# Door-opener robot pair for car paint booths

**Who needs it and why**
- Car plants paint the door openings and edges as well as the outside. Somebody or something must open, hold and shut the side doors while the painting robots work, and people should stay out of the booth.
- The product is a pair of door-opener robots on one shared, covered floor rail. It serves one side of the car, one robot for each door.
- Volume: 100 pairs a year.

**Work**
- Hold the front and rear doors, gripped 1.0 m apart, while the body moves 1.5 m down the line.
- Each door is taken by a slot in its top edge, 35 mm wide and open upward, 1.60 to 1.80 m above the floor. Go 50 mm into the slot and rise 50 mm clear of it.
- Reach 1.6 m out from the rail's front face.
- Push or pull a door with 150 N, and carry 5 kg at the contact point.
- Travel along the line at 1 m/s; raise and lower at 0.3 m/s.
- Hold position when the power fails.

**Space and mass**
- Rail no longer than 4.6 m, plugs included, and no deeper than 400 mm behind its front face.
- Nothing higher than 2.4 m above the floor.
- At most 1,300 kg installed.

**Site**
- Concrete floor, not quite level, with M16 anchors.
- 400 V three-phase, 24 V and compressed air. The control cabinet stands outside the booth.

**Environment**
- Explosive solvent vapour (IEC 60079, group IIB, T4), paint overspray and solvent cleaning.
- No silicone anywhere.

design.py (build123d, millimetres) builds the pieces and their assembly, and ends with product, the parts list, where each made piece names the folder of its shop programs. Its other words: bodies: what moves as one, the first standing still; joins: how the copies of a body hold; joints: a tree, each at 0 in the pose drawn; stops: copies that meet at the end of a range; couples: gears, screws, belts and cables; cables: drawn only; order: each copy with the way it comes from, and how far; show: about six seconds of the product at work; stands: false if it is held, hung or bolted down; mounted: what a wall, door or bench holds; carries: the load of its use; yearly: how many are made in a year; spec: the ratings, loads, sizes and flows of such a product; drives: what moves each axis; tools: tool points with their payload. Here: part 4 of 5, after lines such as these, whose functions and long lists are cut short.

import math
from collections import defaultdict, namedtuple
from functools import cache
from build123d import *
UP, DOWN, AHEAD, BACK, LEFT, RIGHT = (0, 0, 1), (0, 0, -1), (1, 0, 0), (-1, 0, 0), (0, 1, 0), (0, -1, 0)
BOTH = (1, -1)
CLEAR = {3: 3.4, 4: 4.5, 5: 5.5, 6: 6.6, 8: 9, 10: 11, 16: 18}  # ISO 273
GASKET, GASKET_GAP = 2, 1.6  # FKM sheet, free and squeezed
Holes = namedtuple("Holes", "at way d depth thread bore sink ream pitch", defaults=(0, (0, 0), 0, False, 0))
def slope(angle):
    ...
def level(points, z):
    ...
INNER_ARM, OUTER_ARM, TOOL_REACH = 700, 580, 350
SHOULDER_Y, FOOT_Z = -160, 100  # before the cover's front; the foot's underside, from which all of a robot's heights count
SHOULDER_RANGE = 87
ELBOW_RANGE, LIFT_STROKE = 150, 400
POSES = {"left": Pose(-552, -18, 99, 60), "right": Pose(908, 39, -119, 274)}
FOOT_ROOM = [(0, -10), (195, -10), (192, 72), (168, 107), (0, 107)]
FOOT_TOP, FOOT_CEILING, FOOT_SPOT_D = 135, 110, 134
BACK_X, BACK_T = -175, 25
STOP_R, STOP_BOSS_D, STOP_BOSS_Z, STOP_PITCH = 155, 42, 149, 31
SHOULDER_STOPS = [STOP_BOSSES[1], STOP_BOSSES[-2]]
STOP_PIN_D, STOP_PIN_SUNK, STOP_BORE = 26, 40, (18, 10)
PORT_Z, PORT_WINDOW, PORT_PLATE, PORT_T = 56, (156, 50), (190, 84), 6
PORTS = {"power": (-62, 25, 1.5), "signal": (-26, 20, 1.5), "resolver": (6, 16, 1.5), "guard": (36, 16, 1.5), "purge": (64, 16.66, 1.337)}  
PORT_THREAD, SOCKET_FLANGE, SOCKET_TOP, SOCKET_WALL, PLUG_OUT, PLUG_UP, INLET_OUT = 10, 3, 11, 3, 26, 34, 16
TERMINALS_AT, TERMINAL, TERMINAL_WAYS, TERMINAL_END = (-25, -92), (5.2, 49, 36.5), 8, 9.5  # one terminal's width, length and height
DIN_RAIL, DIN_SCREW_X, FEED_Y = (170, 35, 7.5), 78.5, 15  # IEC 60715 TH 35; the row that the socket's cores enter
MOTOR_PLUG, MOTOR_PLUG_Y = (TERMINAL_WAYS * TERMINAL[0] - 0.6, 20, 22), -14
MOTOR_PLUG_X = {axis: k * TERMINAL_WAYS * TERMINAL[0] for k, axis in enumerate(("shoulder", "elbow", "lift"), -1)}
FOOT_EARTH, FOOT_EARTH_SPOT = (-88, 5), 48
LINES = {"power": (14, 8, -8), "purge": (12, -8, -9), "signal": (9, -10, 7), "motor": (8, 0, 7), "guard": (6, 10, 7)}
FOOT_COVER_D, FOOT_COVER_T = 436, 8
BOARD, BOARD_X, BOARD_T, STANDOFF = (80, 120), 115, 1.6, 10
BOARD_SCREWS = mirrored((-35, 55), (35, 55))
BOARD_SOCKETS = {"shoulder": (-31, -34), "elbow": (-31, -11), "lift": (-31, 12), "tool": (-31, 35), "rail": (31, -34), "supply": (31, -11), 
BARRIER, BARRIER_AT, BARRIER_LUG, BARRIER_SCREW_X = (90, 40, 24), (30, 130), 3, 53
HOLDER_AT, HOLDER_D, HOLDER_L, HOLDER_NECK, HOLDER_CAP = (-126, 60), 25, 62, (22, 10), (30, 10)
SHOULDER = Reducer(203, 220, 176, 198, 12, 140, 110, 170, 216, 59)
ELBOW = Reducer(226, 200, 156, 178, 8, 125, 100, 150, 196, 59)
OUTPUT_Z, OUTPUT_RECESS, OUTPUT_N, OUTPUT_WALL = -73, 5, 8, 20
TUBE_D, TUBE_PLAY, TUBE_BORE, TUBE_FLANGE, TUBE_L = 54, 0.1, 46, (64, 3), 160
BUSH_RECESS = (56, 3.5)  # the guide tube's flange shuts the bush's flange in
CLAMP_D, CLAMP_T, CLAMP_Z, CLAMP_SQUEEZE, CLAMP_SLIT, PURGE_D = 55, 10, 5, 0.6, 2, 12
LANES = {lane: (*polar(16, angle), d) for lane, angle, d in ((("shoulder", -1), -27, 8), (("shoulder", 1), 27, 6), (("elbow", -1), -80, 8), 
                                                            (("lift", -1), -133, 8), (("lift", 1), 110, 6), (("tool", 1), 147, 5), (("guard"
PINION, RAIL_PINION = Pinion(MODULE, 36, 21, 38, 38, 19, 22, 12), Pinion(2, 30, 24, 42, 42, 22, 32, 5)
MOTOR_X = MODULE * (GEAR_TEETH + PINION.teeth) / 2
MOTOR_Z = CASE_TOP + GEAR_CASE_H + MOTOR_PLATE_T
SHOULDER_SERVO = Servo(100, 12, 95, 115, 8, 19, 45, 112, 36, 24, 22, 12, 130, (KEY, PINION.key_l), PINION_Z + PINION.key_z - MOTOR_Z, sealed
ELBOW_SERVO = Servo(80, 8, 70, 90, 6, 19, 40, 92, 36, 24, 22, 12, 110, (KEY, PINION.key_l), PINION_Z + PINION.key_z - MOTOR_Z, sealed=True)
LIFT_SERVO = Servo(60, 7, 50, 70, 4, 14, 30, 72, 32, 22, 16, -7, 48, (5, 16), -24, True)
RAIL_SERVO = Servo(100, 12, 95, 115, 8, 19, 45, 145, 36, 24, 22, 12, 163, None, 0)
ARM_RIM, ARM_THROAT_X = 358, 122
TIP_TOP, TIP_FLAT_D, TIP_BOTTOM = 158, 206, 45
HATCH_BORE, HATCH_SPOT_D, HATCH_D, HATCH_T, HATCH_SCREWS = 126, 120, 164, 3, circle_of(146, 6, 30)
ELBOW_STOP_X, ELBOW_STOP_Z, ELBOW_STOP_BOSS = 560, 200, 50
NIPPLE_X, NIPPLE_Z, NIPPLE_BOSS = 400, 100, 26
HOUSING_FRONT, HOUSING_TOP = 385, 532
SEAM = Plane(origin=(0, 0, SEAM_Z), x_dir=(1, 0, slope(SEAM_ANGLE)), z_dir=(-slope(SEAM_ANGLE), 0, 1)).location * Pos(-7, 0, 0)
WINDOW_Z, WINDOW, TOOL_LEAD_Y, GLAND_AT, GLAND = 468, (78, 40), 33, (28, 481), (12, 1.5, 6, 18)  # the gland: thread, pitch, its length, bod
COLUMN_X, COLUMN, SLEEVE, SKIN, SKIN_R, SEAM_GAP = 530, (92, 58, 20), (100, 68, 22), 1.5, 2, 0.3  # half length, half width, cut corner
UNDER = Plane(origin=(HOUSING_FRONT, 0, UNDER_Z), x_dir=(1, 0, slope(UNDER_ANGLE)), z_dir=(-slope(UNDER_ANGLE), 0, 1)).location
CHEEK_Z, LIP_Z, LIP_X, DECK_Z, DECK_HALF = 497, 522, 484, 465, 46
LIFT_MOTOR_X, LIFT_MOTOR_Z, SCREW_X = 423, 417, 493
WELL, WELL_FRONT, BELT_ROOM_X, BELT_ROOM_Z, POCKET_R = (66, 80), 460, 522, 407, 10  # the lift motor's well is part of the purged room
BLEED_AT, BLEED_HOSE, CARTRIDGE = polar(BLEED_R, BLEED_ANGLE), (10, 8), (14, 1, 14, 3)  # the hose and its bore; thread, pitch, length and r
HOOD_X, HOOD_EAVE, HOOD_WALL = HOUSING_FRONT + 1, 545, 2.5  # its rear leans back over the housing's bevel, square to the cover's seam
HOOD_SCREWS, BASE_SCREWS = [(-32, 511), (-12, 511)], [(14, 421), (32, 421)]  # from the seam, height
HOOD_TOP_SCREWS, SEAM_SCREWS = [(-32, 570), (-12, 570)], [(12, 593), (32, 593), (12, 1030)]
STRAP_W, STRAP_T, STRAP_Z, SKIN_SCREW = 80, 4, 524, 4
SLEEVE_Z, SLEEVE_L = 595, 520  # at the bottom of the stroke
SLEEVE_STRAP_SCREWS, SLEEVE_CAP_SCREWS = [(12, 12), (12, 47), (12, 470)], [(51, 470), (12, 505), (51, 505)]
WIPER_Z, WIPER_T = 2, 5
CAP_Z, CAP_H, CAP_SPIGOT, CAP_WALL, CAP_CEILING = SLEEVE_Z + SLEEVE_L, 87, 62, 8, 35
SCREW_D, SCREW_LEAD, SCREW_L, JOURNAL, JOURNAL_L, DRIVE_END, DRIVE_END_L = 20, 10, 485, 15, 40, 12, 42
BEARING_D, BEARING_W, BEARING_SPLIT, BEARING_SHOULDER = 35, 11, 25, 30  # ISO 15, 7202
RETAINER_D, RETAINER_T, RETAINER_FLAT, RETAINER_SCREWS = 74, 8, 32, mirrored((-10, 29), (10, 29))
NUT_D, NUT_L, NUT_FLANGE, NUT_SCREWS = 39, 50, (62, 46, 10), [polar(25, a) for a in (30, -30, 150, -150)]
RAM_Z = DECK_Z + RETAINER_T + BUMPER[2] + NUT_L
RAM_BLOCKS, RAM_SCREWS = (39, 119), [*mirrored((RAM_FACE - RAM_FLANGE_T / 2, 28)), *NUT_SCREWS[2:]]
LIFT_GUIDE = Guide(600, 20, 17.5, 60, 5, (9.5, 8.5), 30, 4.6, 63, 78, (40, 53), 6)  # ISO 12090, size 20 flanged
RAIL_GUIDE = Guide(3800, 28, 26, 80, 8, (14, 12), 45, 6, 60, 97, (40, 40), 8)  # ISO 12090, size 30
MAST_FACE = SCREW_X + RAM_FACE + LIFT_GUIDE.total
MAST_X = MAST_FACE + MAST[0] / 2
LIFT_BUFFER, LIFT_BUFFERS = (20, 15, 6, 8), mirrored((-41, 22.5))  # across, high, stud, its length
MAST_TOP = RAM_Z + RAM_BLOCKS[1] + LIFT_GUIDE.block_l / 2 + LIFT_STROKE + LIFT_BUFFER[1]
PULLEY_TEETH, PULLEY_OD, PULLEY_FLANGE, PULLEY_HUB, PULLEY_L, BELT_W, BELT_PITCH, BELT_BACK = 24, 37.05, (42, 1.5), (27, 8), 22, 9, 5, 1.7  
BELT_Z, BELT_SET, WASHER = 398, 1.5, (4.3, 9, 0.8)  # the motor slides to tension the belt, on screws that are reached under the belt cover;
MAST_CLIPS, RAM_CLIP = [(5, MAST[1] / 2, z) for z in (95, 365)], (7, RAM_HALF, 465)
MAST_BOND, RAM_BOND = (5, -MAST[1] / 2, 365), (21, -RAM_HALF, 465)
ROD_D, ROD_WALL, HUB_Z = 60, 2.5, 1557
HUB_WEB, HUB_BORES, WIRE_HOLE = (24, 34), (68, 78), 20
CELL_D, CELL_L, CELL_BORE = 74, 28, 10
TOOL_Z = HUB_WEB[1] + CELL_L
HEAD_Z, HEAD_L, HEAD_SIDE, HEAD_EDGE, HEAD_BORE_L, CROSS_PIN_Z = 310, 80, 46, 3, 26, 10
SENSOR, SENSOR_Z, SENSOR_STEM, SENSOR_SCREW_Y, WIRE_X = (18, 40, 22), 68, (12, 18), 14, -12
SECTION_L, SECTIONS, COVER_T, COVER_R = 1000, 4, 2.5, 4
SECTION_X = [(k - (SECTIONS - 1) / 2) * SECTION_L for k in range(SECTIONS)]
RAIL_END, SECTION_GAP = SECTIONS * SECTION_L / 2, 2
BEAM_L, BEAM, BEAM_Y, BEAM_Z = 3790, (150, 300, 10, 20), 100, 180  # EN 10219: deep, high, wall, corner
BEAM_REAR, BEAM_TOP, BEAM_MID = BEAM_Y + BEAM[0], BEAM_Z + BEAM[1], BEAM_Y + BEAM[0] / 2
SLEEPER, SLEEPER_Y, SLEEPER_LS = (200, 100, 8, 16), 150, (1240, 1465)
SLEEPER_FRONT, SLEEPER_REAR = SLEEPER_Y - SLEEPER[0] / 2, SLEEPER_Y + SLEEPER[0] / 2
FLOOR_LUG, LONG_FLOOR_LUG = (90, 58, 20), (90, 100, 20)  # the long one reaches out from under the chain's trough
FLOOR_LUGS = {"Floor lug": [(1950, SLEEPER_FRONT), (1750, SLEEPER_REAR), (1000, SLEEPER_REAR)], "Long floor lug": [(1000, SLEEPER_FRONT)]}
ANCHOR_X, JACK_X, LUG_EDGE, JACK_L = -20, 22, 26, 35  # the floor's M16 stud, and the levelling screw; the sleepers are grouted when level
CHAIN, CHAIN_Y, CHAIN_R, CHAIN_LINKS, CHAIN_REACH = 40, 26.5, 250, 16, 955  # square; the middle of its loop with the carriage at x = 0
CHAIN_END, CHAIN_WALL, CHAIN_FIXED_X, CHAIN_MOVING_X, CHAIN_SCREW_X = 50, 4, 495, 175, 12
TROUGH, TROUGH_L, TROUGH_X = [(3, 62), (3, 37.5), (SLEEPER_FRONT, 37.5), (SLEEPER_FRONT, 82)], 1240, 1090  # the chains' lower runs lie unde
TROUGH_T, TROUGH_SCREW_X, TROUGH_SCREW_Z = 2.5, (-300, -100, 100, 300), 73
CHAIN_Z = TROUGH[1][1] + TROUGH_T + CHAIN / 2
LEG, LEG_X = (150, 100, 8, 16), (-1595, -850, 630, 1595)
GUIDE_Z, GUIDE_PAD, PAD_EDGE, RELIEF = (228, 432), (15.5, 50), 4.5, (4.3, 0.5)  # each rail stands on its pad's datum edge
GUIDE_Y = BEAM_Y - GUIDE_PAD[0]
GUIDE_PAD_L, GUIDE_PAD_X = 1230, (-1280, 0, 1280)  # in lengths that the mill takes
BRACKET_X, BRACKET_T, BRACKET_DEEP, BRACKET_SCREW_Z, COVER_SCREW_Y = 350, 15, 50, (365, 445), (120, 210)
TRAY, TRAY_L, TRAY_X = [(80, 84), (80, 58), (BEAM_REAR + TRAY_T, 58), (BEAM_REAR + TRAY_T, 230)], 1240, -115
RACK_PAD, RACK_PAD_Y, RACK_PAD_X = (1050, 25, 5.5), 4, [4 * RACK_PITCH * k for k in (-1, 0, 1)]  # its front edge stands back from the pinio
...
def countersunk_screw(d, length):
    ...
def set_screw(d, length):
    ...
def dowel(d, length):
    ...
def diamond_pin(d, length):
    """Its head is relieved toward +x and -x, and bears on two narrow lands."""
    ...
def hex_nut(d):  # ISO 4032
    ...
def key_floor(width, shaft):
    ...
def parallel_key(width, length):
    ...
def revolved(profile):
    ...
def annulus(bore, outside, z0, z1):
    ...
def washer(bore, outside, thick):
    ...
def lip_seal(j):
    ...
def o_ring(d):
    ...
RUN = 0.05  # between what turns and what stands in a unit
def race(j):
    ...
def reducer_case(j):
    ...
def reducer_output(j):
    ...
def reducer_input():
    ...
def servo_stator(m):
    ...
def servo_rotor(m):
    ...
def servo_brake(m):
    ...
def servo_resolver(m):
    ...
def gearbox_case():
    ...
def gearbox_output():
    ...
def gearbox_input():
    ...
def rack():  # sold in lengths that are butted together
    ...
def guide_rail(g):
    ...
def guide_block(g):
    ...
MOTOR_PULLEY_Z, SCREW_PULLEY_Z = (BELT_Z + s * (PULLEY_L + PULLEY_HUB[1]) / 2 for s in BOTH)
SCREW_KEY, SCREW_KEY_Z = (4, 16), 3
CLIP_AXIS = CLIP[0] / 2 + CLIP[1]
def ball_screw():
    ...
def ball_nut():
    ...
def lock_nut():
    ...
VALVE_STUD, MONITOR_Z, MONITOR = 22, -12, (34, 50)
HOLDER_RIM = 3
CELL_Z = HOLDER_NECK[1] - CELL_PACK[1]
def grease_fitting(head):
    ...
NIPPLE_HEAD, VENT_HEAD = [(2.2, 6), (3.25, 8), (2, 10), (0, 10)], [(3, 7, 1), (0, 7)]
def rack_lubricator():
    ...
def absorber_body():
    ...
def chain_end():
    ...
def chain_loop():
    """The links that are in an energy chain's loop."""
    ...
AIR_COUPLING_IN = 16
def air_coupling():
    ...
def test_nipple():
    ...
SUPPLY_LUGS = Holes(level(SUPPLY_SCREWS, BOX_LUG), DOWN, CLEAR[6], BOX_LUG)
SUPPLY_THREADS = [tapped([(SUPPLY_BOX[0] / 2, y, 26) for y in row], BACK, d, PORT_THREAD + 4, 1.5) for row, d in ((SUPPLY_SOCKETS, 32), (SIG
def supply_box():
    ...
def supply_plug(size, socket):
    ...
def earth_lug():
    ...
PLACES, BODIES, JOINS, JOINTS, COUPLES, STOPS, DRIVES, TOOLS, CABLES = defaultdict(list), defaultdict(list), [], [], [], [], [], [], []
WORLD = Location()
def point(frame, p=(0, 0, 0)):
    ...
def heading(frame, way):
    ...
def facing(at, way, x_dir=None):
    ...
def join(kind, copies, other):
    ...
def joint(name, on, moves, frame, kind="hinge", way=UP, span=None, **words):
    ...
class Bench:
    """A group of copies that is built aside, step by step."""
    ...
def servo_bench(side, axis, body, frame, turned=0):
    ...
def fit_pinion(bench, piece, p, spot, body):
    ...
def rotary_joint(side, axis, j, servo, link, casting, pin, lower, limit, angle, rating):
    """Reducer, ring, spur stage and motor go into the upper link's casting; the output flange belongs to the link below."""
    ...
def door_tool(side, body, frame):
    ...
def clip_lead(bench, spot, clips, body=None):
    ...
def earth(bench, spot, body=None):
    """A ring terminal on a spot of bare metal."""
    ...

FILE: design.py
def column(side, fore, lift, frame, height):
    base, name, spindle = Bench(f"{side} column", fore, frame), f"{side} lift", f"{side} lift screw"
    screw_at, motor_at, mast_at, raised = Pos(SCREW_X, 0, DECK_Z), Pos(LIFT_MOTOR_X, 0, LIFT_MOTOR_Z), Pos(MAST_X, 0, DECK_Z), Pos(0, 0, height)
    ram_at, rail_at = raised * Pos(SCREW_X, 0, RAM_Z), facing((MAST_FACE, 0, MAST_TOP - LIFT_GUIDE.length / 2), BACK, UP)
    joint(name, fore, lift, frame * Pos(MAST_FACE - 10, 0, RAM_Z), "slide", span=[-height, LIFT_STROKE - height])
    joint(spindle, fore, spindle, frame * screw_at)
    block_copy, = base.put("Column foot")

    drive = Bench(f"{side} ball screw", fore, frame * screw_at)
    screw, nut = drive.unit([("Ball screw", spindle, Rot(0, 0, 90)), ("Ball nut", lift, nut_at := screw_at.inverse() * ram_at)])
    ram, = drive.put("Ram", nut_at, travel=450, body=lift)
    drive.screw("Screw M5x20", Holes(level(NUT_SCREWS, -NUT_FLANGE[2]), UP, CLEAR[5], NUT_FLANGE[2]), nut_at, body=lift)  # tightened last, when the guide has centred the nut
    keeper = Bench(f"{side} retainer", fore, drive.frame)
    retainer, = keeper.put("Bearing retainer")
    join("glue", bumper := keeper.put("Lift bumper", Pos(0, 0, RETAINER_T), travel=20), retainer)
    drive.take(keeper, DOWN, 115)
    for k in (1, 2):
        drive.unit([("Screw bearing inner ring", spindle), ("Screw bearing outer ring", fore)], Pos(0, 0, -k * BEARING_W), DOWN)
    drive.put("Lock nut", Pos(0, 0, -2 * BEARING_W), way=DOWN, body=spindle)
    base.take(drive, UP, 160)
    base.put("Lead gland", facing((WELL_FRONT, *GLAND_AT), AHEAD), way=AHEAD, travel=8)
    base.screw("Screw M5x20", RETAINER_HOLES, screw_at)
    pulley_at = Pos(SCREW_X, 0, SCREW_PULLEY_Z) * Rot(0, 0, 90)
    base.put("Key 4x16", pulley_at * Pos(key_floor(SCREW_KEY[0], DRIVE_END), 0, SCREW_KEY_Z), body=spindle, path=[[v * 12 for v in heading(frame, LEFT)], [0, 0, -80]])
    driven, = base.put("Screw pulley", pulley_at, way=DOWN, body=spindle)
    base.put("Set screw M5x6", pulley_at * facing((0, DRIVE_END / 2 + 6, PULLEY_HUB[1] / 2), LEFT), way=BACK, travel=120, body=spindle)

    motor, rotor, stator, shaft = servo_bench(side, "Lift", fore, frame * motor_at)
    motor.put("Key 5x16", Pos(key_floor(LIFT_SERVO.key[0], LIFT_SERVO.shaft), 0, LIFT_SERVO.key_z), way=AHEAD, travel=40, body=rotor)
    pulley_at = facing((0, 0, MOTOR_PULLEY_Z - LIFT_MOTOR_Z), DOWN, AHEAD)
    driver, = motor.put("Motor pulley", pulley_at, way=DOWN, travel=40, body=rotor)
    motor.put("Set screw M5x6", pulley_at * facing((0, LIFT_SERVO.shaft / 2 + 6, PULLEY_HUB[1] / 2), LEFT), way=RIGHT, travel=40, body=rotor)
    base.take(motor, UP, 150)
    base.put("Washer M4", *[facing(p, DOWN) for p in COLUMN_FOOT_HOLES["motor"].at], way=DOWN, travel=90)
    base.screw("Button screw M4x16", COLUMN_FOOT_HOLES["motor"], Pos(0, 0, -WASHER[2]))
    band, = base.put("Timing belt", Pos((LIFT_MOTOR_X + SCREW_X) / 2, 0, BELT_Z), in_place="wound")  # looped on the motor's pulley and slid onto the plain one, with the motor slack
    lid_at = Pos(LIFT_MOTOR_X, 0, CHEEK_Z)
    lid = Bench(f"{side} motor cap", fore, frame * lid_at)
    lid.put("Motor cap")
    lid.screw("Set screw M10x8", BLEED_HOLES["cross"])
    lid.put("Bleed fitting", facing((*BLEED_AT, 0), DOWN), way=DOWN, travel=20)
    base.take(lid, UP, 60)
    base.screw("Screw M4x16", MOTOR_CAP_HOLES, lid_at)

    mast = Bench(f"{side} mast", fore, frame)
    mast.put("Mast", mast_at)
    mast.put("Lift guide rail", rail_at, way=BACK, travel=20)
    mast.screw("Screw M5x20", rail_holes(LIFT_GUIDE), rail_at)
    _, upper = mast.put("Lift guide block", *[raised * facing((MAST_FACE, 0, RAM_Z + z), BACK, UP) for z in RAM_BLOCKS], travel=600, body=lift)
    head_at = Pos(MAST_X, 0, MAST_TOP)
    mast.put("Mast head", head_at, travel=20)
    mast.screw("Screw M6x20", MAST_HEAD_HOLES["screws"], head_at)
    buffers = mast.put("Lift buffer", *[head_at * facing((x, y, 0), DOWN) for x, y in LIFT_BUFFERS], way=DOWN, travel=12)
    clip_lead(mast, mast_at, MAST_CLIPS)
    earth(mast, mast_at * facing(MAST_BOND, RIGHT, UP))
    base.locate("6x16", COLUMN_FOOT_HOLES["mast_pins"], block_copy, 8)
    base.take(mast, path=[[0, 0, 12], [90 * v for v in heading(frame, AHEAD)]])
    base.screw("Screw M8x50", COLUMN_FOOT_HOLES["mast"])
    base.screw("Screw M6x20", RAM_HOLES["blocks"], ram_at, far=True, body=lift)
    clip_lead(base, ram_at, [RAM_CLIP], lift)
    earth(base, ram_at * facing(RAM_BOND, RIGHT, UP), lift)
    base.put("Belt cover", UNDER * Pos(0, 0, -SKIN), way=heading(UNDER, DOWN), travel=20)
    base.screw("Button screw M4x8", BELT_COVER_HOLES, UNDER * Pos(0, 0, -SKIN))

    def stitch(bench, piece, points, half, spot, body=None):
        for holes in skin_holes(points, half):
            bench.screw(piece, holes, spot, body=body)

    def strap_at(size, z):
        return [facing((COLUMN_X, y, z), RIGHT, AHEAD) for y in (size[1] - SKIN, STRAP_T + SKIN - size[1])]

    front, rear = Pos(COLUMN_X, 0, 0), Pos(COLUMN_X, 0, 0) * Rot(0, 0, 180)
    shell = Bench(f"{side} front cover", fore, frame)
    shell.put("Front cover", front)
    shell.put("Column strap", *strap_at(COLUMN, STRAP_Z), way=BACK, travel=60)
    stitch(shell, "Button screw M4x6", SEAM_SCREWS, COLUMN[1], front)
    base.take(shell, AHEAD, 140)
    stitch(base, "Button screw M4x8", BASE_SCREWS, COLUMN[1], front)
    base.put("Motor hood", way=BACK, travel=170)
    stitch(base, "Button screw M4x8", HOOD_SCREWS, COLUMN[1] - SKIN + HOOD_WALL, front)
    stitch(base, "Button screw M4x8", HOOD_TOP_SCREWS, COLUMN[1] - SKIN + HOOD_WALL, front)
    base.put("Rear cover", rear, way=BACK, travel=110)
    stitch(base, "Button screw M4x6", SEAM_SCREWS, COLUMN[1], rear)

    cap_at, hung = raised * front * Pos(0, 0, CAP_Z), raised * Pos(0, 0, SLEEVE_Z)
    base.locate("6x16", RAM_HOLES["pins"], ram, 8, ram_at, lift)
    cap, = base.put("Column cap", cap_at, travel=120, body=lift)
    base.screw("Screw M6x65", CAP_HOLES["ram 1"], cap_at, body=lift)
    base.screw("Screw M6x55", CAP_HOLES["ram -1"], cap_at, body=lift)
    for half, spot, way in (("front", hung * front, AHEAD), ("rear", hung * rear, BACK)):  # they come off sideways too, and then rear cover and hood
        sleeve = Bench(f"{side} {half} sleeve", lift, frame)
        sheet, = sleeve.put("Sleeve half", spot)
        join("glue", sleeve.put("Sleeve wiper", spot * Pos(0, 0, WIPER_Z), way=DOWN, travel=20), sheet)
        if half == "front":
            sleeve.put("Sleeve strap", *strap_at(SLEEVE, SLEEVE_Z + height), way=BACK, travel=40)
            stitch(sleeve, "Button screw M4x6", SLEEVE_STRAP_SCREWS, SLEEVE[1], spot)
        base.take(sleeve, path=[[0, 0, -25], [140 * v for v in heading(frame, way)]])  # the straps rise into the cap's notches
        stitch(base, "Button screw M4x8", SLEEVE_CAP_SCREWS, SLEEVE[1], spot, lift)
    stitch(base, "Button screw M4x6", SLEEVE_STRAP_SCREWS, SLEEVE[1], hung * rear, lift)
    base.locate("6x12", CAP_HOLES["collar_pin"], cap, 6, cap_at, lift, pilot=(OUTER_ARM - COLUMN_X, 0))
    base.take(door_tool(side, lift, frame * raised), UP, 20)
    base.screw_from_both_sides("Screw M5x20", COLLAR_HOLES, raised * Pos(OUTER_ARM, 0, CAP_Z + CAP_H), body=lift)

    COUPLES.append({"follows": spindle, "drive": name, "ratio": -360 / SCREW_LEAD, "between": [screw, nut], "unit": True})
    COUPLES.append({"follows": rotor, "drive": spindle, "between": [driver, driven], "belt": band})
    STOPS.extend([{"joint": name, "at": -height, "between": [nut, bumper[0]]}, {"joint": name, "at": LIFT_STROKE - height, "between": [upper, buffers[0]]}])
    DRIVES.append({"joint": name, "by": [stator, shaft], "rated": 720, "peak": 2000, "speed": 300, "brake": True})
    return base


PORT_AT = facing((BACK_X - GASKET_GAP, 0, PORT_Z), BACK, UP)
BOARD_AT = Pos(BOARD_X, 0, STANDOFF - GASKET_GAP)
SQUEEZED = Pos(0, 0, (GASKET_GAP - GASKET) / 2)
TERMINALS = facing((*TERMINALS_AT, FOOT_ROOM[-1][1]), DOWN, BACK)
SOCKETS = [port for port in PORTS if port != "purge"]
OUTWARD = {"left": -1, "right": 1}


def frames(pose):
    foot = Pos(pose.rail, SHOULDER_Y, FOOT_Z) * Rot(0, 0, -90)
    arm = foot * Rot(0, 0, pose.shoulder)
    return foot, arm, arm * Pos(INNER_ARM, 0, 0) * Rot(0, 0, pose.elbow)


def links(side):
    return [f"{side} {link}" for link in ("carriage", "inner arm", "outer arm", "sleeve and tool")]


def loop_x(side):
    return OUTWARD[side] * CHAIN_REACH + POSES[side].rail / 2


def plugs(bench, holes):
    for s in BOTH:
        bench.screw("Set screw M10x8", holes[f"plug {s}"])

def robot(side, pose):
    (carriage, inner, outer, lift), (foot_at, arm_at, housing_at) = links(side), frames(pose)
    arm = Bench(f"{side} arm", inner, arm_at)
    link, = arm.put("Inner arm")
    rotary_joint(side, "Shoulder", SHOULDER, SHOULDER_SERVO, arm, link, ARM_HOLES["case_pin"], carriage, SHOULDER_RANGE, pose.shoulder, dict(rated=400, peak=1000, speed=100))
    sleeve, = arm.put("Stop sleeve", *map(Pos, ARM_HOLES["stop"].at), travel=50)
    arm.screw("Screw M10x70", ARM_HOLES["stop"], Pos(0, 0, STOP_SLEEVE_L - STOP_BORE[1]))
    join("press", arm.put("Stop damper", Pos(ELBOW_STOP_X, 0, ELBOW_STOP_Z), travel=40), sleeve)
    plugs(arm, ARM_HOLES)
    arm.put("Test nipple", facing((NIPPLE_X, 0, NIPPLE_Z), DOWN), way=DOWN, travel=20)

    housing = Bench(f"{side} housing", outer, housing_at)
    casting, = housing.put("Elbow housing")
    rotary_joint(side, "Elbow", ELBOW, ELBOW_SERVO, housing, casting, HOUSING_HOLES["case_pin"], inner, ELBOW_RANGE, pose.elbow, dict(rated=200, peak=500, speed=120))
    plugs(housing, HOUSING_HOLES)
    housing.locate("6x16", HOUSING_HOLES["dowels"], casting, 10)
    housing.take(column(side, outer, lift, housing_at, pose.lift), AHEAD, 70)
    housing.screw("Screw M8x30", HOUSING_HOLES["column"], far=True)
    lid_at = SEAM * Pos(0, 0, GASKET_GAP)
    housing.put("Elbow gasket", SEAM * SQUEEZED, travel=150)
    lid = Bench(f"{side} elbow cover", outer, housing_at * lid_at)
    lid.put("Elbow cover")
    lid.put("Purge valve", VALVE_SEAT.location, way=VALVE_SEAT.z_dir, travel=VALVE_STUD + 5)
    lid.put("Purge monitor", VALVE_SEAT.location * Pos(0, 0, MONITOR_Z), way=-VALVE_SEAT.z_dir, travel=20)
    housing.take(lid, UP, 150)
    housing.screw("Screw M6x25", LID_HOLES, lid_at)

    arm.locate("10x24", ARM_HOLES["pin"], link, 14, pilot=(INNER_ARM, 0))
    join("press", arm.put("Cable bush", facing((INNER_ARM, 0, TIP_TOP - OUTPUT_RECESS - BUSH_RECESS[1]), DOWN), travel=40), link)
    arm.take(housing, UP, 80)
    arm.screw("Screw M10x35", ARM_HOLES["output"], far=True)
    hatch_at = Pos(INNER_ARM, 0, TIP_BOTTOM - GASKET_GAP)
    arm.put("Hatch gasket", hatch_at * SQUEEZED, way=DOWN, travel=20)
    arm.put("Hatch", hatch_at * Pos(0, 0, -HATCH_T), way=DOWN, travel=20)
    arm.screw("Screw M5x12", HATCH_HOLES, hatch_at * Pos(0, 0, -HATCH_T))
    arm.put("Dome gasket", Pos(0, 0, ARM_RIM) * SQUEEZED, travel=120)
    arm.put("Dome", Pos(0, 0, ARM_RIM + GASKET_GAP), travel=120)
    arm.screw("Screw M6x35", DOME_HOLES, Pos(0, 0, ARM_RIM + GASKET_GAP))

    foot = Bench(f"{side} robot", carriage, foot_at)
    base, = foot.put("Foot")
    pins = foot.put("Stop pin", *map(Pos, FOOT_HOLES["stops"].at), travel=60)
    foot.screw("Screw M10x90", FOOT_HOLES["stops"], Pos(0, 0, STOP_PIN_L - STOP_BORE[1]))
    for pin, at in zip(pins, SHOULDER_STOPS):
        join("press", foot.put("Shoulder damper", Pos(*at, STOP_BOSS_Z), travel=55), pin)
    foot.put("Terminal strip", TERMINALS, way=DOWN, travel=130)
    foot.screw("Screw M5x12", TERMINAL_HOLES, TERMINALS)
    earth(foot, facing((*FOOT_EARTH, FOOT_CEILING), DOWN, LEFT))
    holder_at = Pos(*HOLDER_AT, FOOT_TOP)
    for piece, z in (("Cell holder", 0), ("Backup cell", CELL_Z), ("Cell cap", HOLDER_RIM)):
        foot.put(piece, holder_at * Pos(0, 0, z), travel=60)
    foot.locate("10x24", FOOT_HOLES["pin"], base, 14, pilot=(0, 0))
    join("press", foot.put("Cable bush", facing((0, 0, FOOT_TOP - OUTPUT_RECESS - BUSH_RECESS[1]), DOWN), travel=40), base)
    foot.take(arm, UP, 80)
    foot.screw("Screw M10x35", FOOT_HOLES["output"], far=True)
    ports = Bench(f"{side} connectors", carriage, foot_at * PORT_AT)
    ports.put("Connector plate")
    ports.put("Purge inlet", Pos(0, PORTS["purge"][0], PORT_T), travel=60)
    for port in SOCKETS:
        ports.put(f"Base {port} socket", Pos(0, PORTS[port][0], PORT_T), travel=20)
    foot.put("Connector gasket", PORT_AT * Pos(0, 0, -GASKET_GAP) * SQUEEZED, way=BACK, travel=20)
    foot.take(ports, BACK, 80)
    foot.screw("Screw M6x16", PORT_HOLES["screws"], PORT_AT)
    floor, floor_at = Bench(f"{side} foot cover", carriage, foot_at), Pos(0, 0, -GASKET_GAP - FOOT_COVER_T)
    floor.put("Foot cover", floor_at)
    floor.put("Standoff", *[floor_at * Pos(p) for p in FOOT_COVER_HOLES["board"].at], travel=15)
    floor.put("Measuring board", BOARD_AT, travel=15)
    floor.screw("Screw M3x6", Holes(level(BOARD_SCREWS, BOARD_T), DOWN, CLEAR[3], BOARD_T), BOARD_AT)
    floor.put("Safety barrier", barrier_at := Pos(*BARRIER_AT, -GASKET_GAP), travel=15)
    floor.screw("Screw M4x10", BARRIER_HOLES, barrier_at)
    foot.put("Foot gasket", Pos(0, 0, -GASKET_GAP) * SQUEEZED, way=DOWN, travel=30)
    foot.take(floor, DOWN, 50)
    foot.screw("Countersunk screw M6x20", FOOT_COVER_HOLES["screws"], floor_at)
    for port in SOCKETS:  # plugged and unplugged while the robot hangs before its carriage: with the guard off, the lines swing out of their grooves
        foot.put(f"Base {port} plug", PORT_AT * Pos(0, PORTS[port][0], PORT_T), way=BACK, travel=20)
    return foot


def end_stop(rail, name, spot, base, out=0):
    """A hydraulic absorber in a dowelled block. Robot, carriage and rotor bring 170 J at 1 m/s, or 420 J at the motor's top speed, and the drive's peak force 200 J more over the stroke."""
    rail.locate("10x24", STOP_BLOCK_HOLES["pins"]._replace(way=DOWN), base, BEAM[2], spot)
    stop = Bench(name, rail.body, spot)
    stop.put("Stop block")
    absorber, = stop.put("Shock absorber", facing((out, 0, STOP_AXIS), AHEAD), way=AHEAD, travel=ABSORBER[2])
    stop.put("Absorber ring", facing((STOP_BLOCK[0] / 2, 0, STOP_AXIS), AHEAD), way=AHEAD, travel=ABSORBER_REACH)
    rail.take(stop, UP, 30)
    rail.screw("Screw M10x90", STOP_BLOCK_HOLES["screws"], spot)
    return absorber


def carriage(rail, side, pose):
    body, name, at, out = links(side)[0], f"{side} rail", Pos(pose.rail, 0, 0), OUTWARD[side]
    plate_at, shelf_at, gearbox_at = at * facing((0, CARRIAGE_Y + CARRIAGE_T, 0), RIGHT, AHEAD), at * Pos(0, 0, CARRIAGE_TOP), at * Pos(DRIVE_X, DRIVE_Y, SHELF_TOP)
    rail.body = body
    plate, = rail.put("Carriage plate", plate_at, way=RIGHT, travel=40)
    rail.screw("Screw M8x25", CARRIAGE_HOLES["blocks"], plate_at)
    rail.locate("12x40", CARRIAGE_HOLES["dowels"], plate, CARRIAGE_T - 5, plate_at)
    rail.locate("10x24", CARRIAGE_HOLES["shelf_pins"], plate, 12, plate_at)
    shelf, = rail.put("Drive shelf", shelf_at, travel=30)
    rail.screw("Screw M10x25", SHELF_HOLES["screws"], shelf_at)
    rail.put("Chain end", end_at := at * Pos(out * CHAIN_MOVING_X, CHAIN_Y, SHELF_TOP), travel=20)
    rail.screw("Button screw M5x10", CHAIN_END_HOLES, end_at)
    rail.put("Rack lubricator", at * Pos(LUBRICATOR_X, RACK_Y, SHELF_TOP), travel=40)
    absorber = end_stop(rail, f"{name} stop", at * Pos(-out * SHELF_STOP[0], SHELF_STOP[1], SHELF_TOP) * Rot(0, 0, 90 + out * 90), shelf, SHELF_ABSORBER_OUT)

    drive, wheel, motor_at = Bench(f"{name} drive", body, gearbox_at), f"{name} pinion", facing((GEARBOX_FACE, 0, GEARBOX_AXIS), AHEAD, LEFT)
    joint(wheel, body, wheel, gearbox_at)
    motor, rotor, stator, shaft = servo_bench(side, "Rail", body, gearbox_at * motor_at)
    per_mm = math.degrees(1 / (RACK_Y - DRIVE_Y))
    rolled = Rot(0, 0, 90 + pose.rail * per_mm)
    _, output, coupling = drive.unit([("Gearbox case", body), ("Gearbox output", wheel, rolled), ("Gearbox input", rotor)])
    pinion = fit_pinion(drive, "Rail pinion", RAIL_PINION, Pos(0, 0, RAIL_PINION_Z - SHELF_TOP) * rolled, wheel)
    drive.take(motor, AHEAD, 60)
    join("clamp", [coupling], shaft)
    drive.screw("Screw M8x25", servo_holes(RAIL_SERVO), motor_at)
    rail.take(drive, UP, 70)
    rail.put("Washer M8", *[gearbox_at * Pos(p) for p in GEARBOX_HOLES.at], travel=20)
    rail.screw("Screw M8x30", GEARBOX_HOLES, gearbox_at * Pos(0, 0, GEARBOX_WASHER[2]))  # tightened when the mesh is set
    setter = Bench(f"{name} mesh block", body, at * Pos(DRIVE_X, MESH_BLOCK_Y, SHELF_TOP))
    setter.put("Mesh block")
    setter.put("Set screw M6x35", facing((0, DRIVE_Y - GEARBOX_FLANGE / 2 - MESH_SCREW_L - MESH_BLOCK_Y, MESH_SCREW_Z), RIGHT), way=RIGHT, travel=30)
    setter.put("Nut M6", facing(*MESH_BLOCK_HOLES["setting"].at, RIGHT, AHEAD), way=RIGHT, travel=20)
    rail.take(setter, UP, 30)
    rail.screw("Screw M8x30", MESH_BLOCK_HOLES["screws"], setter.frame)
    COUPLES.append({"follows": wheel, "drive": name, "ratio": per_mm, "between": [pinion, "Rack-1"]})
    COUPLES.append({"follows": rotor, "drive": wheel, "ratio": RAIL_RATIO, "between": [coupling, output], "unit": True})
    DRIVES.append({"joint": name, "by": [stator, shaft], "rated": 1500, "peak": 4000, "speed": 1000, "brake": True})
    rail.body = "rail"
    return shelf, absorber


def whole():
    rail, (left, right), rack_at, jacks = Bench("rail", "rail", WORLD), POSES.values(), Pos(DRIVE_X, RACK_Y, RACK_Z), []
    beam, = rail.put("Beam", Pos(0, BEAM_MID, BEAM_Z + BEAM[1] / 2))
    join("weld", legs := rail.put("Leg", *[Pos(x, BEAM_MID, SLEEPER[1]) for x in LEG_X], way=DOWN, travel=20), beam)  # MAG fillets throughout the frame
    for piece, s, length, pair in (("Left sleeper", -1, SLEEPER_LS[0], legs[:2]), ("Right sleeper", 1, SLEEPER_LS[1], legs[2:])):
        join("weld", pair, tube := rail.put(piece, Pos(s * (RAIL_END - length / 2), SLEEPER_Y, SLEEPER[1] / 2), way=DOWN, travel=20)[0])
        for (lug, spots), size in zip(FLOOR_LUGS.items(), (FLOOR_LUG, LONG_FLOOR_LUG)):
            lugs = [Pos(s * x, y, 0) * Rot(0, 0, 180 * (y == SLEEPER_FRONT)) for x, y in spots]
            join("weld", rail.put(lug, *lugs, way=DOWN, travel=25), tube)
            jacks += [spot * Pos(JACK_X, size[1] - LUG_EDGE) for spot in lugs]
    # The pads are clamped to a straight jig while they are welded, so the tube's own bow and twist lie in the seams
    join("weld", rail.put("Guide pad", *[Pos(x, BEAM_Y - GUIDE_PAD[0] / 2, z) for z in GUIDE_Z for x in GUIDE_PAD_X], way=RIGHT, travel=20), beam)
    join("weld", rail.put("Rack pad", *[rack_at * Pos(x, 0, 0) for x in RACK_PAD_X], travel=20), beam)
    for s in BOTH:
        join("weld", rail.put("Beam cap", facing((s * BEAM_L / 2, BEAM_MID, BEAM_Z + BEAM[1] / 2), (s, 0, 0), LEFT), way=(s, 0, 0), travel=20), beam)
    rail.put("Set screw M12x35", *[jack * Pos(0, 0, JACK_L) for jack in jacks], travel=25)
    rail.put("Nut M12", *[jack * Pos(0, 0, FLOOR_LUG[2]) for jack in jacks], travel=20)
    for side, s in OUTWARD.items():
        trough, trough_at, end_at = Bench(f"{side} trough", "rail", WORLD), Pos(s * TROUGH_X, 0, 0), Pos(s * CHAIN_FIXED_X, CHAIN_Y, CHAIN_Z - CHAIN / 2)
        trough.put("Chain trough", trough_at)
        trough.put("Chain end", end_at, travel=50)
        trough.screw("Button screw M5x10", CHAIN_END_HOLES, end_at)
        trough.put("Nut M5", *[end_at * facing((x, y, -TROUGH_T), DOWN) for x, y, _ in CHAIN_END_HOLES.at], way=DOWN, travel=10)
        rail.take(trough, path=[[0, 0, 30], [0, -110, 0]])  # over the long lug's anchor and levelling screw
        rail.screw("Countersunk screw M4x10", TROUGH_HOLES, trough_at)
    rail.put("Cable tray", Pos(TRAY_X, 0, 0), way=LEFT, travel=220)
    rail.screw("Screw M8x16", TRAY_BACK_HOLES, Pos(TRAY_X, 0, 0))
    supply_at = Pos(SUPPLY_X, SUPPLY_Y, SLEEPER[1])
    rail.put("Supply box", supply_at, way=AHEAD, travel=150)
    rail.screw("Screw M6x12", SUPPLY_LUGS, supply_at)
    for piece, sockets in zip(("Power plug", "Signal plug"), SUPPLY_THREADS):
        rail.put(piece, *[supply_at * facing(p, AHEAD) for p in sockets.at], way=AHEAD, travel=50)
    rail.put("Air coupling", *[facing((x, SLEEPER_REAR, z), LEFT) for x, z in AIR_INLETS.values()], way=LEFT, travel=20)
    earth(rail, supply_at * Pos(EARTH_SCREW))
    rail.put("Rack", rack_at, travel=20)
    rail.screw("Screw M6x30", RACK_HOLES, rack_at)
    rail.dowel("Dowel 6x40", RACK_PINS, beam, 40, rack_at)

    for z in GUIDE_Z:
        guide_at, holes = facing((0, GUIDE_Y, z), RIGHT, AHEAD), rail_holes(RAIL_GUIDE)
        blocks = [("Rail guide block", links(side)[0], Pos(pose.rail + s * BLOCK_X, 0, 0) * guide_at) for side, pose in POSES.items() for s in BOTH]
        rail.put("Rail guide rail", guide_at, way=RIGHT, travel=20)
        rail.screw("Screw M8x25", holes._replace(at=[p for p in holes.at if z != GUIDE_Z[0] or abs(abs(p[0]) - KEEPER_X) > RAIL_GUIDE.pitch]), guide_at)
        rail.unit(blocks, way=AHEAD, travel=2700)
    buffers = []
    for s in (-1, 1):
        keeper_at, stop_at = facing((s * KEEPER_X, GUIDE_Y - RAIL_GUIDE.height, GUIDE_Z[0]), RIGHT, AHEAD), Pos(s * STOP_X, STOP_Y, BEAM_TOP) * Rot(0, 0, 90 + s * 90)
        rail.put("Guide keeper", keeper_at, way=RIGHT, travel=20)
        rail.screw("Button screw M8x40", KEEPER_HOLES, keeper_at)
        buffers.append(end_stop(rail, f"end stop {s}", stop_at, beam))

    apart = right.rail - left.rail - 2 * (SHELF_STOP[0] + SHELF_ABSORBER_OUT + ABSORBER_REACH)
    spans = {"left": [-RAIL_LIMIT - left.rail, apart], "right": [-apart, RAIL_LIMIT - right.rail]}  # each runs on as far as the other makes way
    for side, pose in POSES.items():
        joint(f"{side} rail", "rail", links(side)[0], Pos(pose.rail, GUIDE_Y - 15, GUIDE_Z[0]), "slide", AHEAD, spans[side])
        loop, loop_at = f"{side} chain loop", facing((loop_x(side), CHAIN_Y, CHAIN_Z + CHAIN_R), LEFT, (OUTWARD[side], 0, 0))
        rail.put("Chain loop", loop_at, travel=30, body=loop)
        joint(loop, "rail", loop, Pos(loop_x(side), CHAIN_Y, CHAIN_Z), "slide", AHEAD, [end / 2 for end in spans[side]], lifts_off=True)
        COUPLES.append({"follows": loop, "drive": f"{side} rail", "ratio": 0.5, "cable": True})
    shelves, middle = map(list, zip(*[carriage(rail, side, pose) for side, pose in POSES.items()]))
    for side, end, pair in (("left", 0, [shelves[0], buffers[0]]), ("left", 1, middle), ("right", 0, middle[::-1]), ("right", 1, [shelves[1], buffers[1]])):
        STOPS.append({"joint": f"{side} rail", "at": spans[side][end], "between": pair})

    for side, pose in POSES.items():
        body, guard_at = links(side)[0], facing((pose.rail, CARRIAGE_Y, GUARD_Z), RIGHT, AHEAD)
        rail.take(robot(side, pose), RIGHT, 120)
        rail.screw_from_both_sides("Screw M16x45", FOOT_HOLES["back"]._replace(depth=BACK_T), frames(pose)[0], far=True, body=body)
        rail.put("Cable guard", guard_at, way=AHEAD, travel=340, body=body)
        rail.screw("Button screw M5x10", GUARD_HOLES, guard_at, body=body)

    brackets = [facing((x + s * BRACKET_X - BRACKET_T / 2, 0, 0), AHEAD, LEFT) for x in SECTION_X for s in BOTH]
    rail.put("Cover bracket", *brackets, travel=400)
    rail.screw("Screw M8x60", BRACKET_FOOT_HOLES._replace(at=[point(b, p) for b in brackets for p in BRACKET_FOOT_HOLES.at], way=RIGHT))
    for x in SECTION_X:
        if abs(x) < SECTION_L:
            rail.put("Rail cover", Pos(x, 0, 0), travel=470)
            continue
        end = Bench(f"cover at {x:.0f}", "rail", WORLD)
        section, = end.put("Rail cover", Pos(x, 0, 0))
        join("weld", end.put("Cover end", facing((math.copysign(RAIL_END + (COVER_T - SECTION_GAP) / 2, x) - COVER_T / 2, 0, 0), AHEAD, LEFT), way=(x, 0, 0), travel=20), section)
        rail.take(end, UP, 470)
    rail.screw("Button screw M5x10", COVER_HOLES._replace(at=[(x + u, y, z) for x in SECTION_X for u, y, z in COVER_HOLES.at]))
    return rail.steps


def cable(d, finish, *stretches, bend=3.2):
    """A cable through corners, given as (body, frame, corner, corner, ...) for each link; each corner is rounded to bend x d."""
    corners = [(body, (frame * Pos(*p)).position) for body, frame, *points in stretches for p in points]
    ways = [(b - a).normalized() for (_, a), (_, b) in zip(corners, corners[1:])]
    through = [(*corners[0], ways[0])]
    for (body, p), a, b in zip(corners[1:], ways, ways[1:]):
        reach = bend * d * slope(a.get_angle(b) / 2)
        through += [(body, p - a * reach, a), (body, p + b * reach, b)] if reach > 4 else [(body, p, (a + b).normalized())]
    through.append((*corners[-1], ways[-1]))
    CABLES.append({"d": d, "finish": finish, "through": [[body, [round(v, 2) for v in p], [round(v, 4) for v in way]] for body, p, way in through]})


def abreast(corners, shift):
    """The corners of a line that runs beside a path, starting at shift from its first corner."""
    corners, shift = [Vector(p) for p in corners], Vector(shift)
    ways, line = [(b - a).normalized() for a, b in zip(corners, corners[1:])], [corners[0] + shift]
    for p, a, b in zip(corners[1:], ways, [*ways[1:], ways[-1]]):
        shift -= a * (shift.dot(a + b) / a.dot(a + b))
        line.append(p + shift)
    return line


POWER, SIGNAL, SAFE, AIR, SUPPLY, EARTH = "#c8641e rubber", "#3f8f5a rubber", "#5a9fd8 rubber", "#d8d8d2 plastic", "#777774 rubber", "green-yellow plastic"
SHEATHS = {"power": POWER, "motor": POWER, "signal": SIGNAL, "guard": SAFE, "tool": SAFE, "purge": AIR}


def harness(side, pose):
    """The leads inside a robot. They lie in slack sweeps in the foot and loose in the inner arm, so that they twist by 180 degrees a metre at most."""
    (carriage, inner, outer, lift), (foot, arm, housing) = links(side), frames(pose)
    half, inside, raised = SHOULDER_SERVO.socket / 2, BACK_X - GASKET_GAP - PORT_T + PORT_THREAD, housing * Pos(0, 0, pose.lift)
    socket = {name: point(BOARD_AT, (x, y, BOARD_T)) for name, (x, y) in BOARD_SOCKETS.items()}
    socket |= {name: (BARRIER_AT[0] + x, BARRIER_AT[1], BARRIER[2] - GASKET_GAP) for name, x in (("barrier in", 30), ("barrier out", -30))}
    over = lambda name, z: (*socket[name][:2], z)
    port = lambda name, z, x=-120: [(inside, PORTS[name][0], z), (x, PORTS[name][0], z)]
    terminal = lambda axis, y, z: point(TERMINALS, (MOTOR_PLUG_X[axis], y, z))
    monitor = housing * SEAM * Pos(0, 0, GASKET_GAP) * VALVE_SEAT.location * Pos(0, 0, MONITOR_Z)
    beside, loop = 41, 545 - pose.lift / 2
    for (axis, s), (x, y, d) in LANES.items():
        k = ["shoulder", "elbow", "lift", "tool", "guard"].index(axis)
        low, high, out = 60 - 10 * k if s < 0 else 80 - 11 * k, 322 + 11 * k, s * (64 + 3 * k)
        if s < 0:
            start, feed = terminal(axis, MOTOR_PLUG_Y - MOTOR_PLUG[1] / 2, TERMINAL[2] + MOTOR_PLUG[2] / 2), terminal(axis, FEED_Y, TERMINAL[2])
            sweep = [start, (start[0], -143 - 10 * k, start[2]), (76 + 10 * k, -143 - 10 * k, low), (76 + 10 * k, -62, low)]
            cable(6, POWER, (carriage, foot, *port("power", PORT_Z + 7 * (k - 1), -155), (-115, feed[1], 35 + 7 * k), (*feed[:2], 35 + 7 * k), feed))
        elif axis == "tool":
            sweep = [socket["barrier out"], over("barrier out", low), (-90, 115, low), (-90, 35, low)]
        elif axis == "guard":
            sweep = [*port("guard", PORT_Z), (-105, 95, low), (-50, 95, low)]
        else:
            sweep = [socket[axis], over(axis, low), (socket[axis][0], 100, low), (x, 100, low)]
        run, clamp = [(carriage, foot, *sweep, (x, y, low), (x, y, FOOT_TOP))], lambda j: (x, y, j.seat + MOTOR_Z + CLAMP_Z)
        if axis == "shoulder":
            run.append((inner, arm, clamp(SHOULDER), (x, y, 315), servo_socket(SHOULDER_SERVO, s) + (MOTOR_X, 0, SHOULDER.seat + MOTOR_Z - half)))
        else:
            dip = 62 + 10 * k
            run.append((inner, arm, clamp(SHOULDER), (x, y, high), (x, out, high), (150, out, high - 40), (270, s * 11 * k, 232 + 11 * k), (610, y, dip + 8), (INNER_ARM + x, y, dip), (INNER_ARM + x, y, TIP_TOP)))
            run.append((outer, housing, clamp(ELBOW)))
        if axis == "elbow":
            run.append((outer, housing, (x, y, 338), servo_socket(ELBOW_SERVO, s) + (MOTOR_X, 0, ELBOW.seat + MOTOR_Z - half)))
        if axis == "guard":
            run += [(outer, housing, (x, y, 350), (-82, y, 385)), (outer, monitor, (0, MONITOR[0] / 2, -40))]
        if axis in ("lift", "tool"):
            run.append((outer, housing, (x, y, high + 20), (x, out, high + 20), (135, out - s * 12, high + 40)))
        if axis == "lift":
            end = servo_socket(LIFT_SERVO, s) + (LIFT_MOTOR_X - LIFT_SERVO.socket / 2, 0, LIFT_MOTOR_Z)
            run.append((outer, housing, (290, end.Y, end.Z), end))
        if axis == "tool":
            roof, mast, ram = CAP_Z + 13, (MAST_X + MAST_CLIPS[0][0], MAST_CLIPS[0][1] + CLIP_AXIS), Vector(RAM_CLIP) + (SCREW_X, CLIP_AXIS, RAM_Z)
            past_motor = [(320, TOOL_LEAD_Y), (HOUSING_FRONT, TOOL_LEAD_Y), (LIFT_MOTOR_X + 6, TOOL_LEAD_Y), (WELL_FRONT - 12, GLAND_AT[0]), (WELL_FRONT - GLAND[2], GLAND_AT[0]), (WELL_FRONT + GLAND[3], GLAND_AT[0]), (490, GLAND_AT[0])]
            run.append((outer, housing, *level([*past_motor, (545, mast[1]), mast], GLAND_AT[1]), (*mast, 880), (550, beside, 880)))
            run.append((lift, raised, (550, beside, loop), (ram.X, beside, loop), (ram.X, beside, ram.Z - 120), ram - (0, 0, 30), ram, ram + (0, 0, 30), (ram.X, beside, roof - 35),
                        (ram.X, beside, roof), (OUTER_ARM, beside, roof), (OUTER_ARM, 0, roof), (OUTER_ARM, 0, HUB_Z - CELL_BORE), (OUTER_ARM + HUB_WEB[1] - 3, 0, HUB_Z - CELL_BORE)))
        cable(d, SHEATHS.get(axis, SIGNAL if s > 0 else POWER), *run)
    # The search sensor's lead passes the force cell's bore, and plugs into the loop-through socket beside the tool lead's
    cable(3, SAFE, (lift, raised * Pos(OUTER_ARM, 0, HUB_Z), (HUB_WEB[1] - 3, 0, CELL_BORE), (12, 0, CELL_BORE), (0, 0, 22), (-24, 0, 22), (-24, 0, 0), (TOOL_Z + 10, 0, 0),
                    (HEAD_Z + 14, 0, 6), (HEAD_Z + 32, 0, 11.5), (HEAD_Z + SENSOR_Z, 0, 11.5), (HEAD_Z + SENSOR_Z, 0, SENSOR_STEM[1] - HEAD_SIDE / 2)))
    cable(5, SIGNAL, (carriage, foot, socket["tool"], over("tool", 44), over("barrier in", 44), socket["barrier in"]))
    cable(3, SIGNAL, (carriage, foot, (*HOLDER_AT, FOOT_TOP - HOLDER_L), (*HOLDER_AT, 12), (60, 85, 12), (socket["cell"][0], 85, 30), over("cell", 30), socket["cell"]))
    for name, source, y, z in (("supply", "signal", -23, 34), ("rail", "resolver", 0, 44)):
        cable(6, SIGNAL, (carriage, foot, *port(source, PORT_Z), (-60, y, 20), (35, y, 20), (95, y, z), over(name, z), socket[name]))
    x, y, z = FOOT_EARTH[0], FOOT_EARTH[1] - EARTH_LUG[2], FOOT_CEILING - EARTH_LUG[0] / 4
    cable(4, EARTH, (carriage, foot, (x, TERMINALS_AT[1] + TERMINAL[1] / 2, 88), (x, y - 38, 88), (x, y, z)))
    x, y, z = LIFT_MOTOR_X + BLEED_AT[0], BLEED_AT[1], WINDOW_Z - 6
    cable(BLEED_HOSE[0], AIR, (outer, housing, (x, y, CHEEK_Z + 8), (x, y, z), (300, y + 4, z), (160, -62, 475), (40, -62, 460)), (outer, monitor, (0, 0, -MONITOR[1] - 22), (0, 0, 8 - MONITOR[1])))
    mast, ram = (Vector(at) + origin - (0, EARTH_LUG[0] / 4, EARTH_LUG[2]) for at, origin in ((MAST_BOND, (MAST_X, 0, DECK_Z)), (RAM_BOND, (SCREW_X, 0, RAM_Z))))
    cable(4, EARTH, (outer, housing, mast, (mast.X, -beside, mast.Z - 40)), (lift, raised, (mast.X, -beside, loop), (ram.X, -beside, loop), (ram.X, -beside, ram.Z - 120), ram - (0, 0, 30), ram))

def carriage_lines(side, pose):
    """The lines run uncut from the energy chain to the rail motor's power socket, and down the guarded grooves to their plugs on the foot. The rail's resolver has a lead and a groove of its own."""
    body, at, out, top = links(side)[0], Pos(pose.rail, 0, 0), OUTWARD[side], CHAIN_Z + 2 * CHAIN_R
    motor_at = Pos(DRIVE_X - RAIL_SERVO.socket / 2, DRIVE_Y, SHELF_TOP) * facing((GEARBOX_FACE, 0, GEARBOX_AXIS), AHEAD, LEFT)
    resolver, motor = (point(motor_at, servo_socket(RAIL_SERVO, s)) for s in BOTH)
    starts = {name: (d, (out * (CHAIN_MOVING_X + CHAIN_END / 2), CHAIN_Y + y, top - z)) for name, (d, y, z) in LINES.items()} | {"resolver": (6, resolver)}
    for name, (d, start) in starts.items():
        first, *corners, last = SHELF_RUNS[side][name]
        end = [(last, *motor[1:]), motor]
        if name in PORTS:
            x, y, z = PORTS[name][0], CARRIAGE_Y + GASKET_GAP + PORT_T + (PLUG_OUT if name in SOCKETS else INLET_OUT), FOOT_Z + PORT_Z + PLUG_UP
            end = [(x, DROP_Y, last), (x, DROP_Y, z + 46), (x, y, z + 19), (x, y, z)]
        cable(d, SHEATHS.get(name, SIGNAL), (body, at, start, (first, *start[1:]), *corners, *end))


def rail_lines(side, pose):
    """From the supply box and the air coupling through the right sleeper and the tray to the energy chain, and along it."""
    out, lane, top, (inlet_x, inlet_z) = OUTWARD[side], DUCTS[side], CHAIN_Z + 2 * CHAIN_R, AIR_INLETS[side]
    fixed, moving = (out * (CHAIN_FIXED_X + CHAIN_END / 2), CHAIN_Y, CHAIN_Z), (pose.rail + out * (CHAIN_MOVING_X + CHAIN_END / 2), CHAIN_Y, top)
    for body, end in (("rail", fixed), (links(side)[0], moving)):
        cable(CHAIN, "black plastic", (body, WORLD, end), (f"{side} chain loop", WORLD, (loop_x(side), *end[1:])))
    over_lip = {"left": [(-410, CHAIN_Y, CHAIN_Z), (-340, 60, CHAIN_Z), (-260, 60, 104), (-185, 115, 104), (-120, lane, 78)],
                "right": [(410, CHAIN_Y, CHAIN_Z), (320, 55, 18), (90, 60, 18), (0, 60, 112), (-90, 60, 112), (-90, lane, 112), (0, lane, 112), (110, lane, 78)]}[side]
    path = [fixed, *over_lip, (520, lane, 78), (700, lane, 28), (SUPPLY_X, lane, 28), (SUPPLY_X, lane, SLEEPER[1])]
    for name, (d, y, z) in LINES.items():
        line = abreast(path, (0, y, z))
        if name == "purge":
            _, y, z = line[-2]
            line[-2:] = [(inlet_x - 200, y, z), (inlet_x, lane - 30, inlet_z), (inlet_x, SLEEPER_REAR - AIR_COUPLING_IN, inlet_z)]
        cable(d, SUPPLY, ("rail", WORLD, *line), bend=48 / d)


def earth_lead():
    x, y, z = SUPPLY_X + EARTH_SCREW[0] - EARTH_LUG[2], SUPPLY_Y + EARTH_SCREW[1], SLEEPER[1] + EARTH_LUG[0] / 4
    cable(4, EARTH, ("rail", WORLD, (x - 30, SUPPLY_Y - SUPPLY_BOX[1] / 2, 150), (x - 30, y, 150), (x - 30, y, z), (x, y, z)))


ORDER = whole()
for robot_side, robot_pose in POSES.items():
    for lay in (harness, carriage_lines, rail_lines):
        lay(robot_side, robot_pose)
earth_lead()


def copies(name, piece):
    return [spot * piece for spot in PLACES[name]]


if __name__ == "__main__":
    assembly = Compound(children=[
        *copies("Beam", make_beam()),  # Beam
        *copies("Leg", make_leg()),  # Leg
        *copies("Left sleeper", make_left_sleeper()),  # Left sleeper
        *copies("Right sleeper", make_right_sleeper()),  # Right sleeper
        *copies("Guide pad", make_guide_pad()),  # Guide pad
        *copies("Rack pad", make_rack_pad()),  # Rack pad
        *copies("Floor lug", make_floor_lug()),  # Floor lug
        *copies("Long floor lug", make_long_floor_lug()),  # Long floor lug
        *copies("Set screw M12x35", set_screw(12, JACK_L)),  # Set screw M12x35
        *copies("Nut M12", hex_nut(12)),  # Nut M12
        *copies("Beam cap", make_beam_cap()),  # Beam cap
        *copies("Cable tray", make_cable_tray()),  # Cable tray
        *copies("Chain trough", make_chain_trough()),  # Chain trough
        *copies("Chain end", chain_end()),  # Chain end
        *copies("Chain loop", chain_loop()),  # Chain loop
        *copies("Countersunk screw M4x10", countersunk_screw(4, 10)),  # Countersunk screw M4x10
        *copies("Button screw M5x10", button_screw(5, 10)),  # Button screw M5x10
        *copies("Nut M5", hex_nut(5)),  # Nut M5
        *copies("Screw M6x12", socket_screw(6, 12)),  # Screw M6x12
        *copies("Screw M8x16", socket_screw(8, 16)),  # Screw M8x16
        *copies("Supply box", supply_box()),  # Supply box
        *copies("Power plug", supply_plug(SUPPLY_PLUG, SUPPLY_THREADS[0])),  # Power plug
        *copies("Signal plug", supply_plug(SIGNAL_PLUG, SUPPLY_THREADS[1])),  # Signal plug
        *copies("Air coupling", air_coupling()),  # Air coupling
        *copies("Earth lug", earth_lug()),  # Earth lug
        *copies("Lock washer", washer(*LOCK_WASHER)),  # Lock washer
        *copies("Rack", rack()),  # Rack
        *copies("Screw M6x30", socket_screw(6, 30)),  # Screw M6x30
        *copies("Screw M6x25", socket_screw(6, 25)),  # Screw M6x25
        *copies("Rail guide rail", guide_rail(RAIL_GUIDE)),  # Rail guide rail
        *copies("Screw M8x25", socket_screw(8, 25)),  # Screw M8x25
        *copies("Rail guide block", guide_block(RAIL_GUIDE)),  # Rail guide block
        *copies("Guide keeper", make_guide_keeper()),  # Guide keeper
        *copies("Button screw M8x40", button_screw(8, 40)),  # Button screw M8x40
        *copies("Stop block", make_stop_block()),  # Stop block
        *copies("Shock absorber", absorber_body()),  # Shock absorber
        *copies("Absorber ring", washer(ABSORBER[0], *ABSORBER_RING)),  # Absorber ring
        *copies("Dowel 10x24", dowel(10, 24)),  # Dowel 10x24
        *copies("Diamond pin 10x24", diamond_pin(10, 24)),  # Diamond pin 10x24
        *copies("Screw M10x90", socket_screw(10, 90)),  # Screw M10x90
        *copies("Carriage plate", make_carriage_plate()),  # Carriage plate
        *copies("Dowel 12x40", dowel(12, 40)),  # Dowel 12x40
        *copies("Diamond pin 12x40", diamond_pin(12, 40)),  # Diamond pin 12x40
        *copies("Drive shelf", make_drive_shelf()),  # Drive shelf
        *copies("Screw M10x25", socket_screw(10, 25)),  # Screw M10x25
        *copies("Rack lubricator", rack_lubricator()),  # Rack lubricator
        *copies("Cable guard", make_cable_guard()),  # Cable guard
        *copies("Screw M10x35", socket_screw(10, 35)),  # Screw M10x35
        *copies("Screw M6x16", socket_screw(6, 16)),  # Screw M6x16
        *copies("Rail motor stator", servo_stator(RAIL_SERVO)),  # Rail motor stator
        *copies("Rail motor rotor", servo_rotor(RAIL_SERVO)),  # Rail motor rotor
        *copies("Rail motor brake", servo_brake(RAIL_SERVO)),  # Rail motor brake
        *copies("Rail motor resolver", servo_resolver(RAIL_SERVO)),  # Rail motor resolver
        *copies("Gearbox case", gearbox_case()),  # Gearbox case
        *copies("Gearbox output", gearbox_output()),  # Gearbox output
        *copies("Gearbox input", gearbox_input()),  # Gearbox input
        *copies("Key 6x32", parallel_key(6, 32)),  # Key 6x32
        *copies("Rail pinion", make_rail_pinion()),  # Rail pinion
        *copies("Washer M8", washer(*GEARBOX_WASHER)),  # Washer M8
        *copies("Mesh block", make_mesh_block()),  # Mesh block
        *copies("Set screw M6x35", set_screw(6, MESH_SCREW_L)),  # Set screw M6x35
        *copies("Nut M6", hex_nut(6)),  # Nut M6
        *copies("Set screw M6x8", set_screw(6, 8)),  # Set screw M6x8
        *copies("Cover bracket", make_cover_bracket()),  # Cover bracket
        *copies("Screw M8x60", socket_screw(8, 60)),  # Screw M8x60
        *copies("Rail cover", make_rail_cover()),  # Rail cover
        *copies("Cover end", make_cover_end()),  # Cover end
        *copies("Inner arm", make_inner_arm()),  # Inner arm
        *copies("Shoulder reducer case", reducer_case(SHOULDER)),  # Shoulder reducer case
        *copies("Shoulder main bearing", revolved(race(SHOULDER))),  # Shoulder main bearing
        *copies("Shoulder reducer output", reducer_output(SHOULDER)),  # Shoulder reducer output
        *copies("Shoulder reducer input", reducer_input()),  # Shoulder reducer input
        *copies("Guide tube", make_guide_tube()),  # Guide tube
        *copies("Tube O ring", o_ring(TUBE_D)),  # Tube O ring
        *copies("Shoulder case O ring", o_ring(SHOULDER.spigot)),  # Shoulder case O ring
        *copies("Shoulder motor O ring", o_ring(SHOULDER_SERVO.spigot)),  # Shoulder motor O ring
        *copies("Elbow case O ring", o_ring(ELBOW.spigot)),  # Elbow case O ring
        *copies("Elbow motor O ring", o_ring(ELBOW_SERVO.spigot)),  # Elbow motor O ring
        *copies("Shoulder ring", make_shoulder_ring()),  # Shoulder ring
        *copies("Shoulder lip seal", lip_seal(SHOULDER)),  # Shoulder lip seal
        *copies("Screw M8x70", socket_screw(8, 70)),  # Screw M8x70
        *copies("Gear case", make_gear_case()),  # Gear case
        *copies("Centre gear", make_centre_gear()),  # Centre gear
        *copies("Screw M5x25", socket_screw(5, 25)),  # Screw M5x25
        *copies("Dowel 6x16", dowel(6, 16)),  # Dowel 6x16
        *copies("Diamond pin 6x16", diamond_pin(6, 16)),  # Diamond pin 6x16
        *copies("Shoulder motor plate", make_shoulder_motor_plate()),  # Shoulder motor plate
        *copies("Screw M6x65", socket_screw(6, 65)),  # Screw M6x65
        *copies("Grease nipple", grease_fitting(NIPPLE_HEAD)),  # Grease nipple
        *copies("Vent plug", grease_fitting(VENT_HEAD)),  # Vent plug
        *copies("Clamp holder", make_clamp_holder()),  # Clamp holder
        *copies("Shoulder motor stator", servo_stator(SHOULDER_SERVO)),  # Shoulder motor stator
        *copies("Shoulder motor rotor", servo_rotor(SHOULDER_SERVO)),  # Shoulder motor rotor
        *copies("Shoulder motor brake", servo_brake(SHOULDER_SERVO)),  # Shoulder motor brake
        *copies("Shoulder motor resolver", servo_resolver(SHOULDER_SERVO)),  # Shoulder motor resolver
        *copies("Key 6x22", parallel_key(6, 22)),  # Key 6x22
        *copies("Pinion", make_pinion()),  # Pinion
        *copies("Stop sleeve", make_stop_sleeve()),  # Stop sleeve
        *copies("Screw M10x70", socket_screw(10, 70)),  # Screw M10x70
        *copies("Set screw M10x8", set_screw(10, 8)),  # Set screw M10x8
        *copies("Test nipple", test_nipple()),  # Test nipple
        *copies("Elbow housing", make_elbow_housing()),  # Elbow housing
        *copies("Elbow reducer case", reducer_case(ELBOW)),  # Elbow reducer case
        *copies("Elbow main bearing", revolved(race(ELBOW))),  # Elbow main bearing
        *copies("Elbow reducer output", reducer_output(ELBOW)),  # Elbow reducer output
        *copies("Elbow reducer input", reducer_input()),  # Elbow reducer input
        *copies("Elbow ring", make_elbow_ring()),  # Elbow ring
        *copies("Elbow lip seal", lip_seal(ELBOW)),  # Elbow lip seal
        *copies("Elbow motor plate", make_elbow_motor_plate()),  # Elbow motor plate
        *copies("Elbow motor stator", servo_stator(ELBOW_SERVO)),  # Elbow motor stator
        *copies("Elbow motor rotor", servo_rotor(ELBOW_SERVO)),  # Elbow motor rotor
        *copies("Elbow motor brake", servo_brake(ELBOW_SERVO)),  # Elbow motor brake
        *copies("Elbow motor resolver", servo_resolver(ELBOW_SERVO)),  # Elbow motor resolver
        *copies("Screw M6x20", socket_screw(6, 20)),  # Screw M6x20
        *copies("Column foot", make_column_foot()),  # Column foot
        *copies("Ball screw", ball_screw()),  # Ball screw
        *copies("Ball nut", ball_nut()),  # Ball nut
        *copies("Ram", make_ram()),  # Ram
        *copies("Screw M5x20", socket_screw(5, 20)),  # Screw M5x20
        *copies("Bearing retainer", make_bearing_retainer()),  # Bearing retainer
        *copies("Lift bumper", make_lift_bumper()),  # Lift bumper
        *copies("Screw bearing inner ring", revolved(annulus(JOURNAL, BEARING_SPLIT, 0, BEARING_W))),  # Screw bearing inner ring
        *copies("Screw bearing outer ring", revolved(annulus(BEARING_SPLIT + 2 * RUN, BEARING_D, 0, BEARING_W))),  # Screw bearing outer ring
        *copies("Lock nut", lock_nut()),  # Lock nut
        *copies("Key 4x16", parallel_key(4, 16)),  # Key 4x16
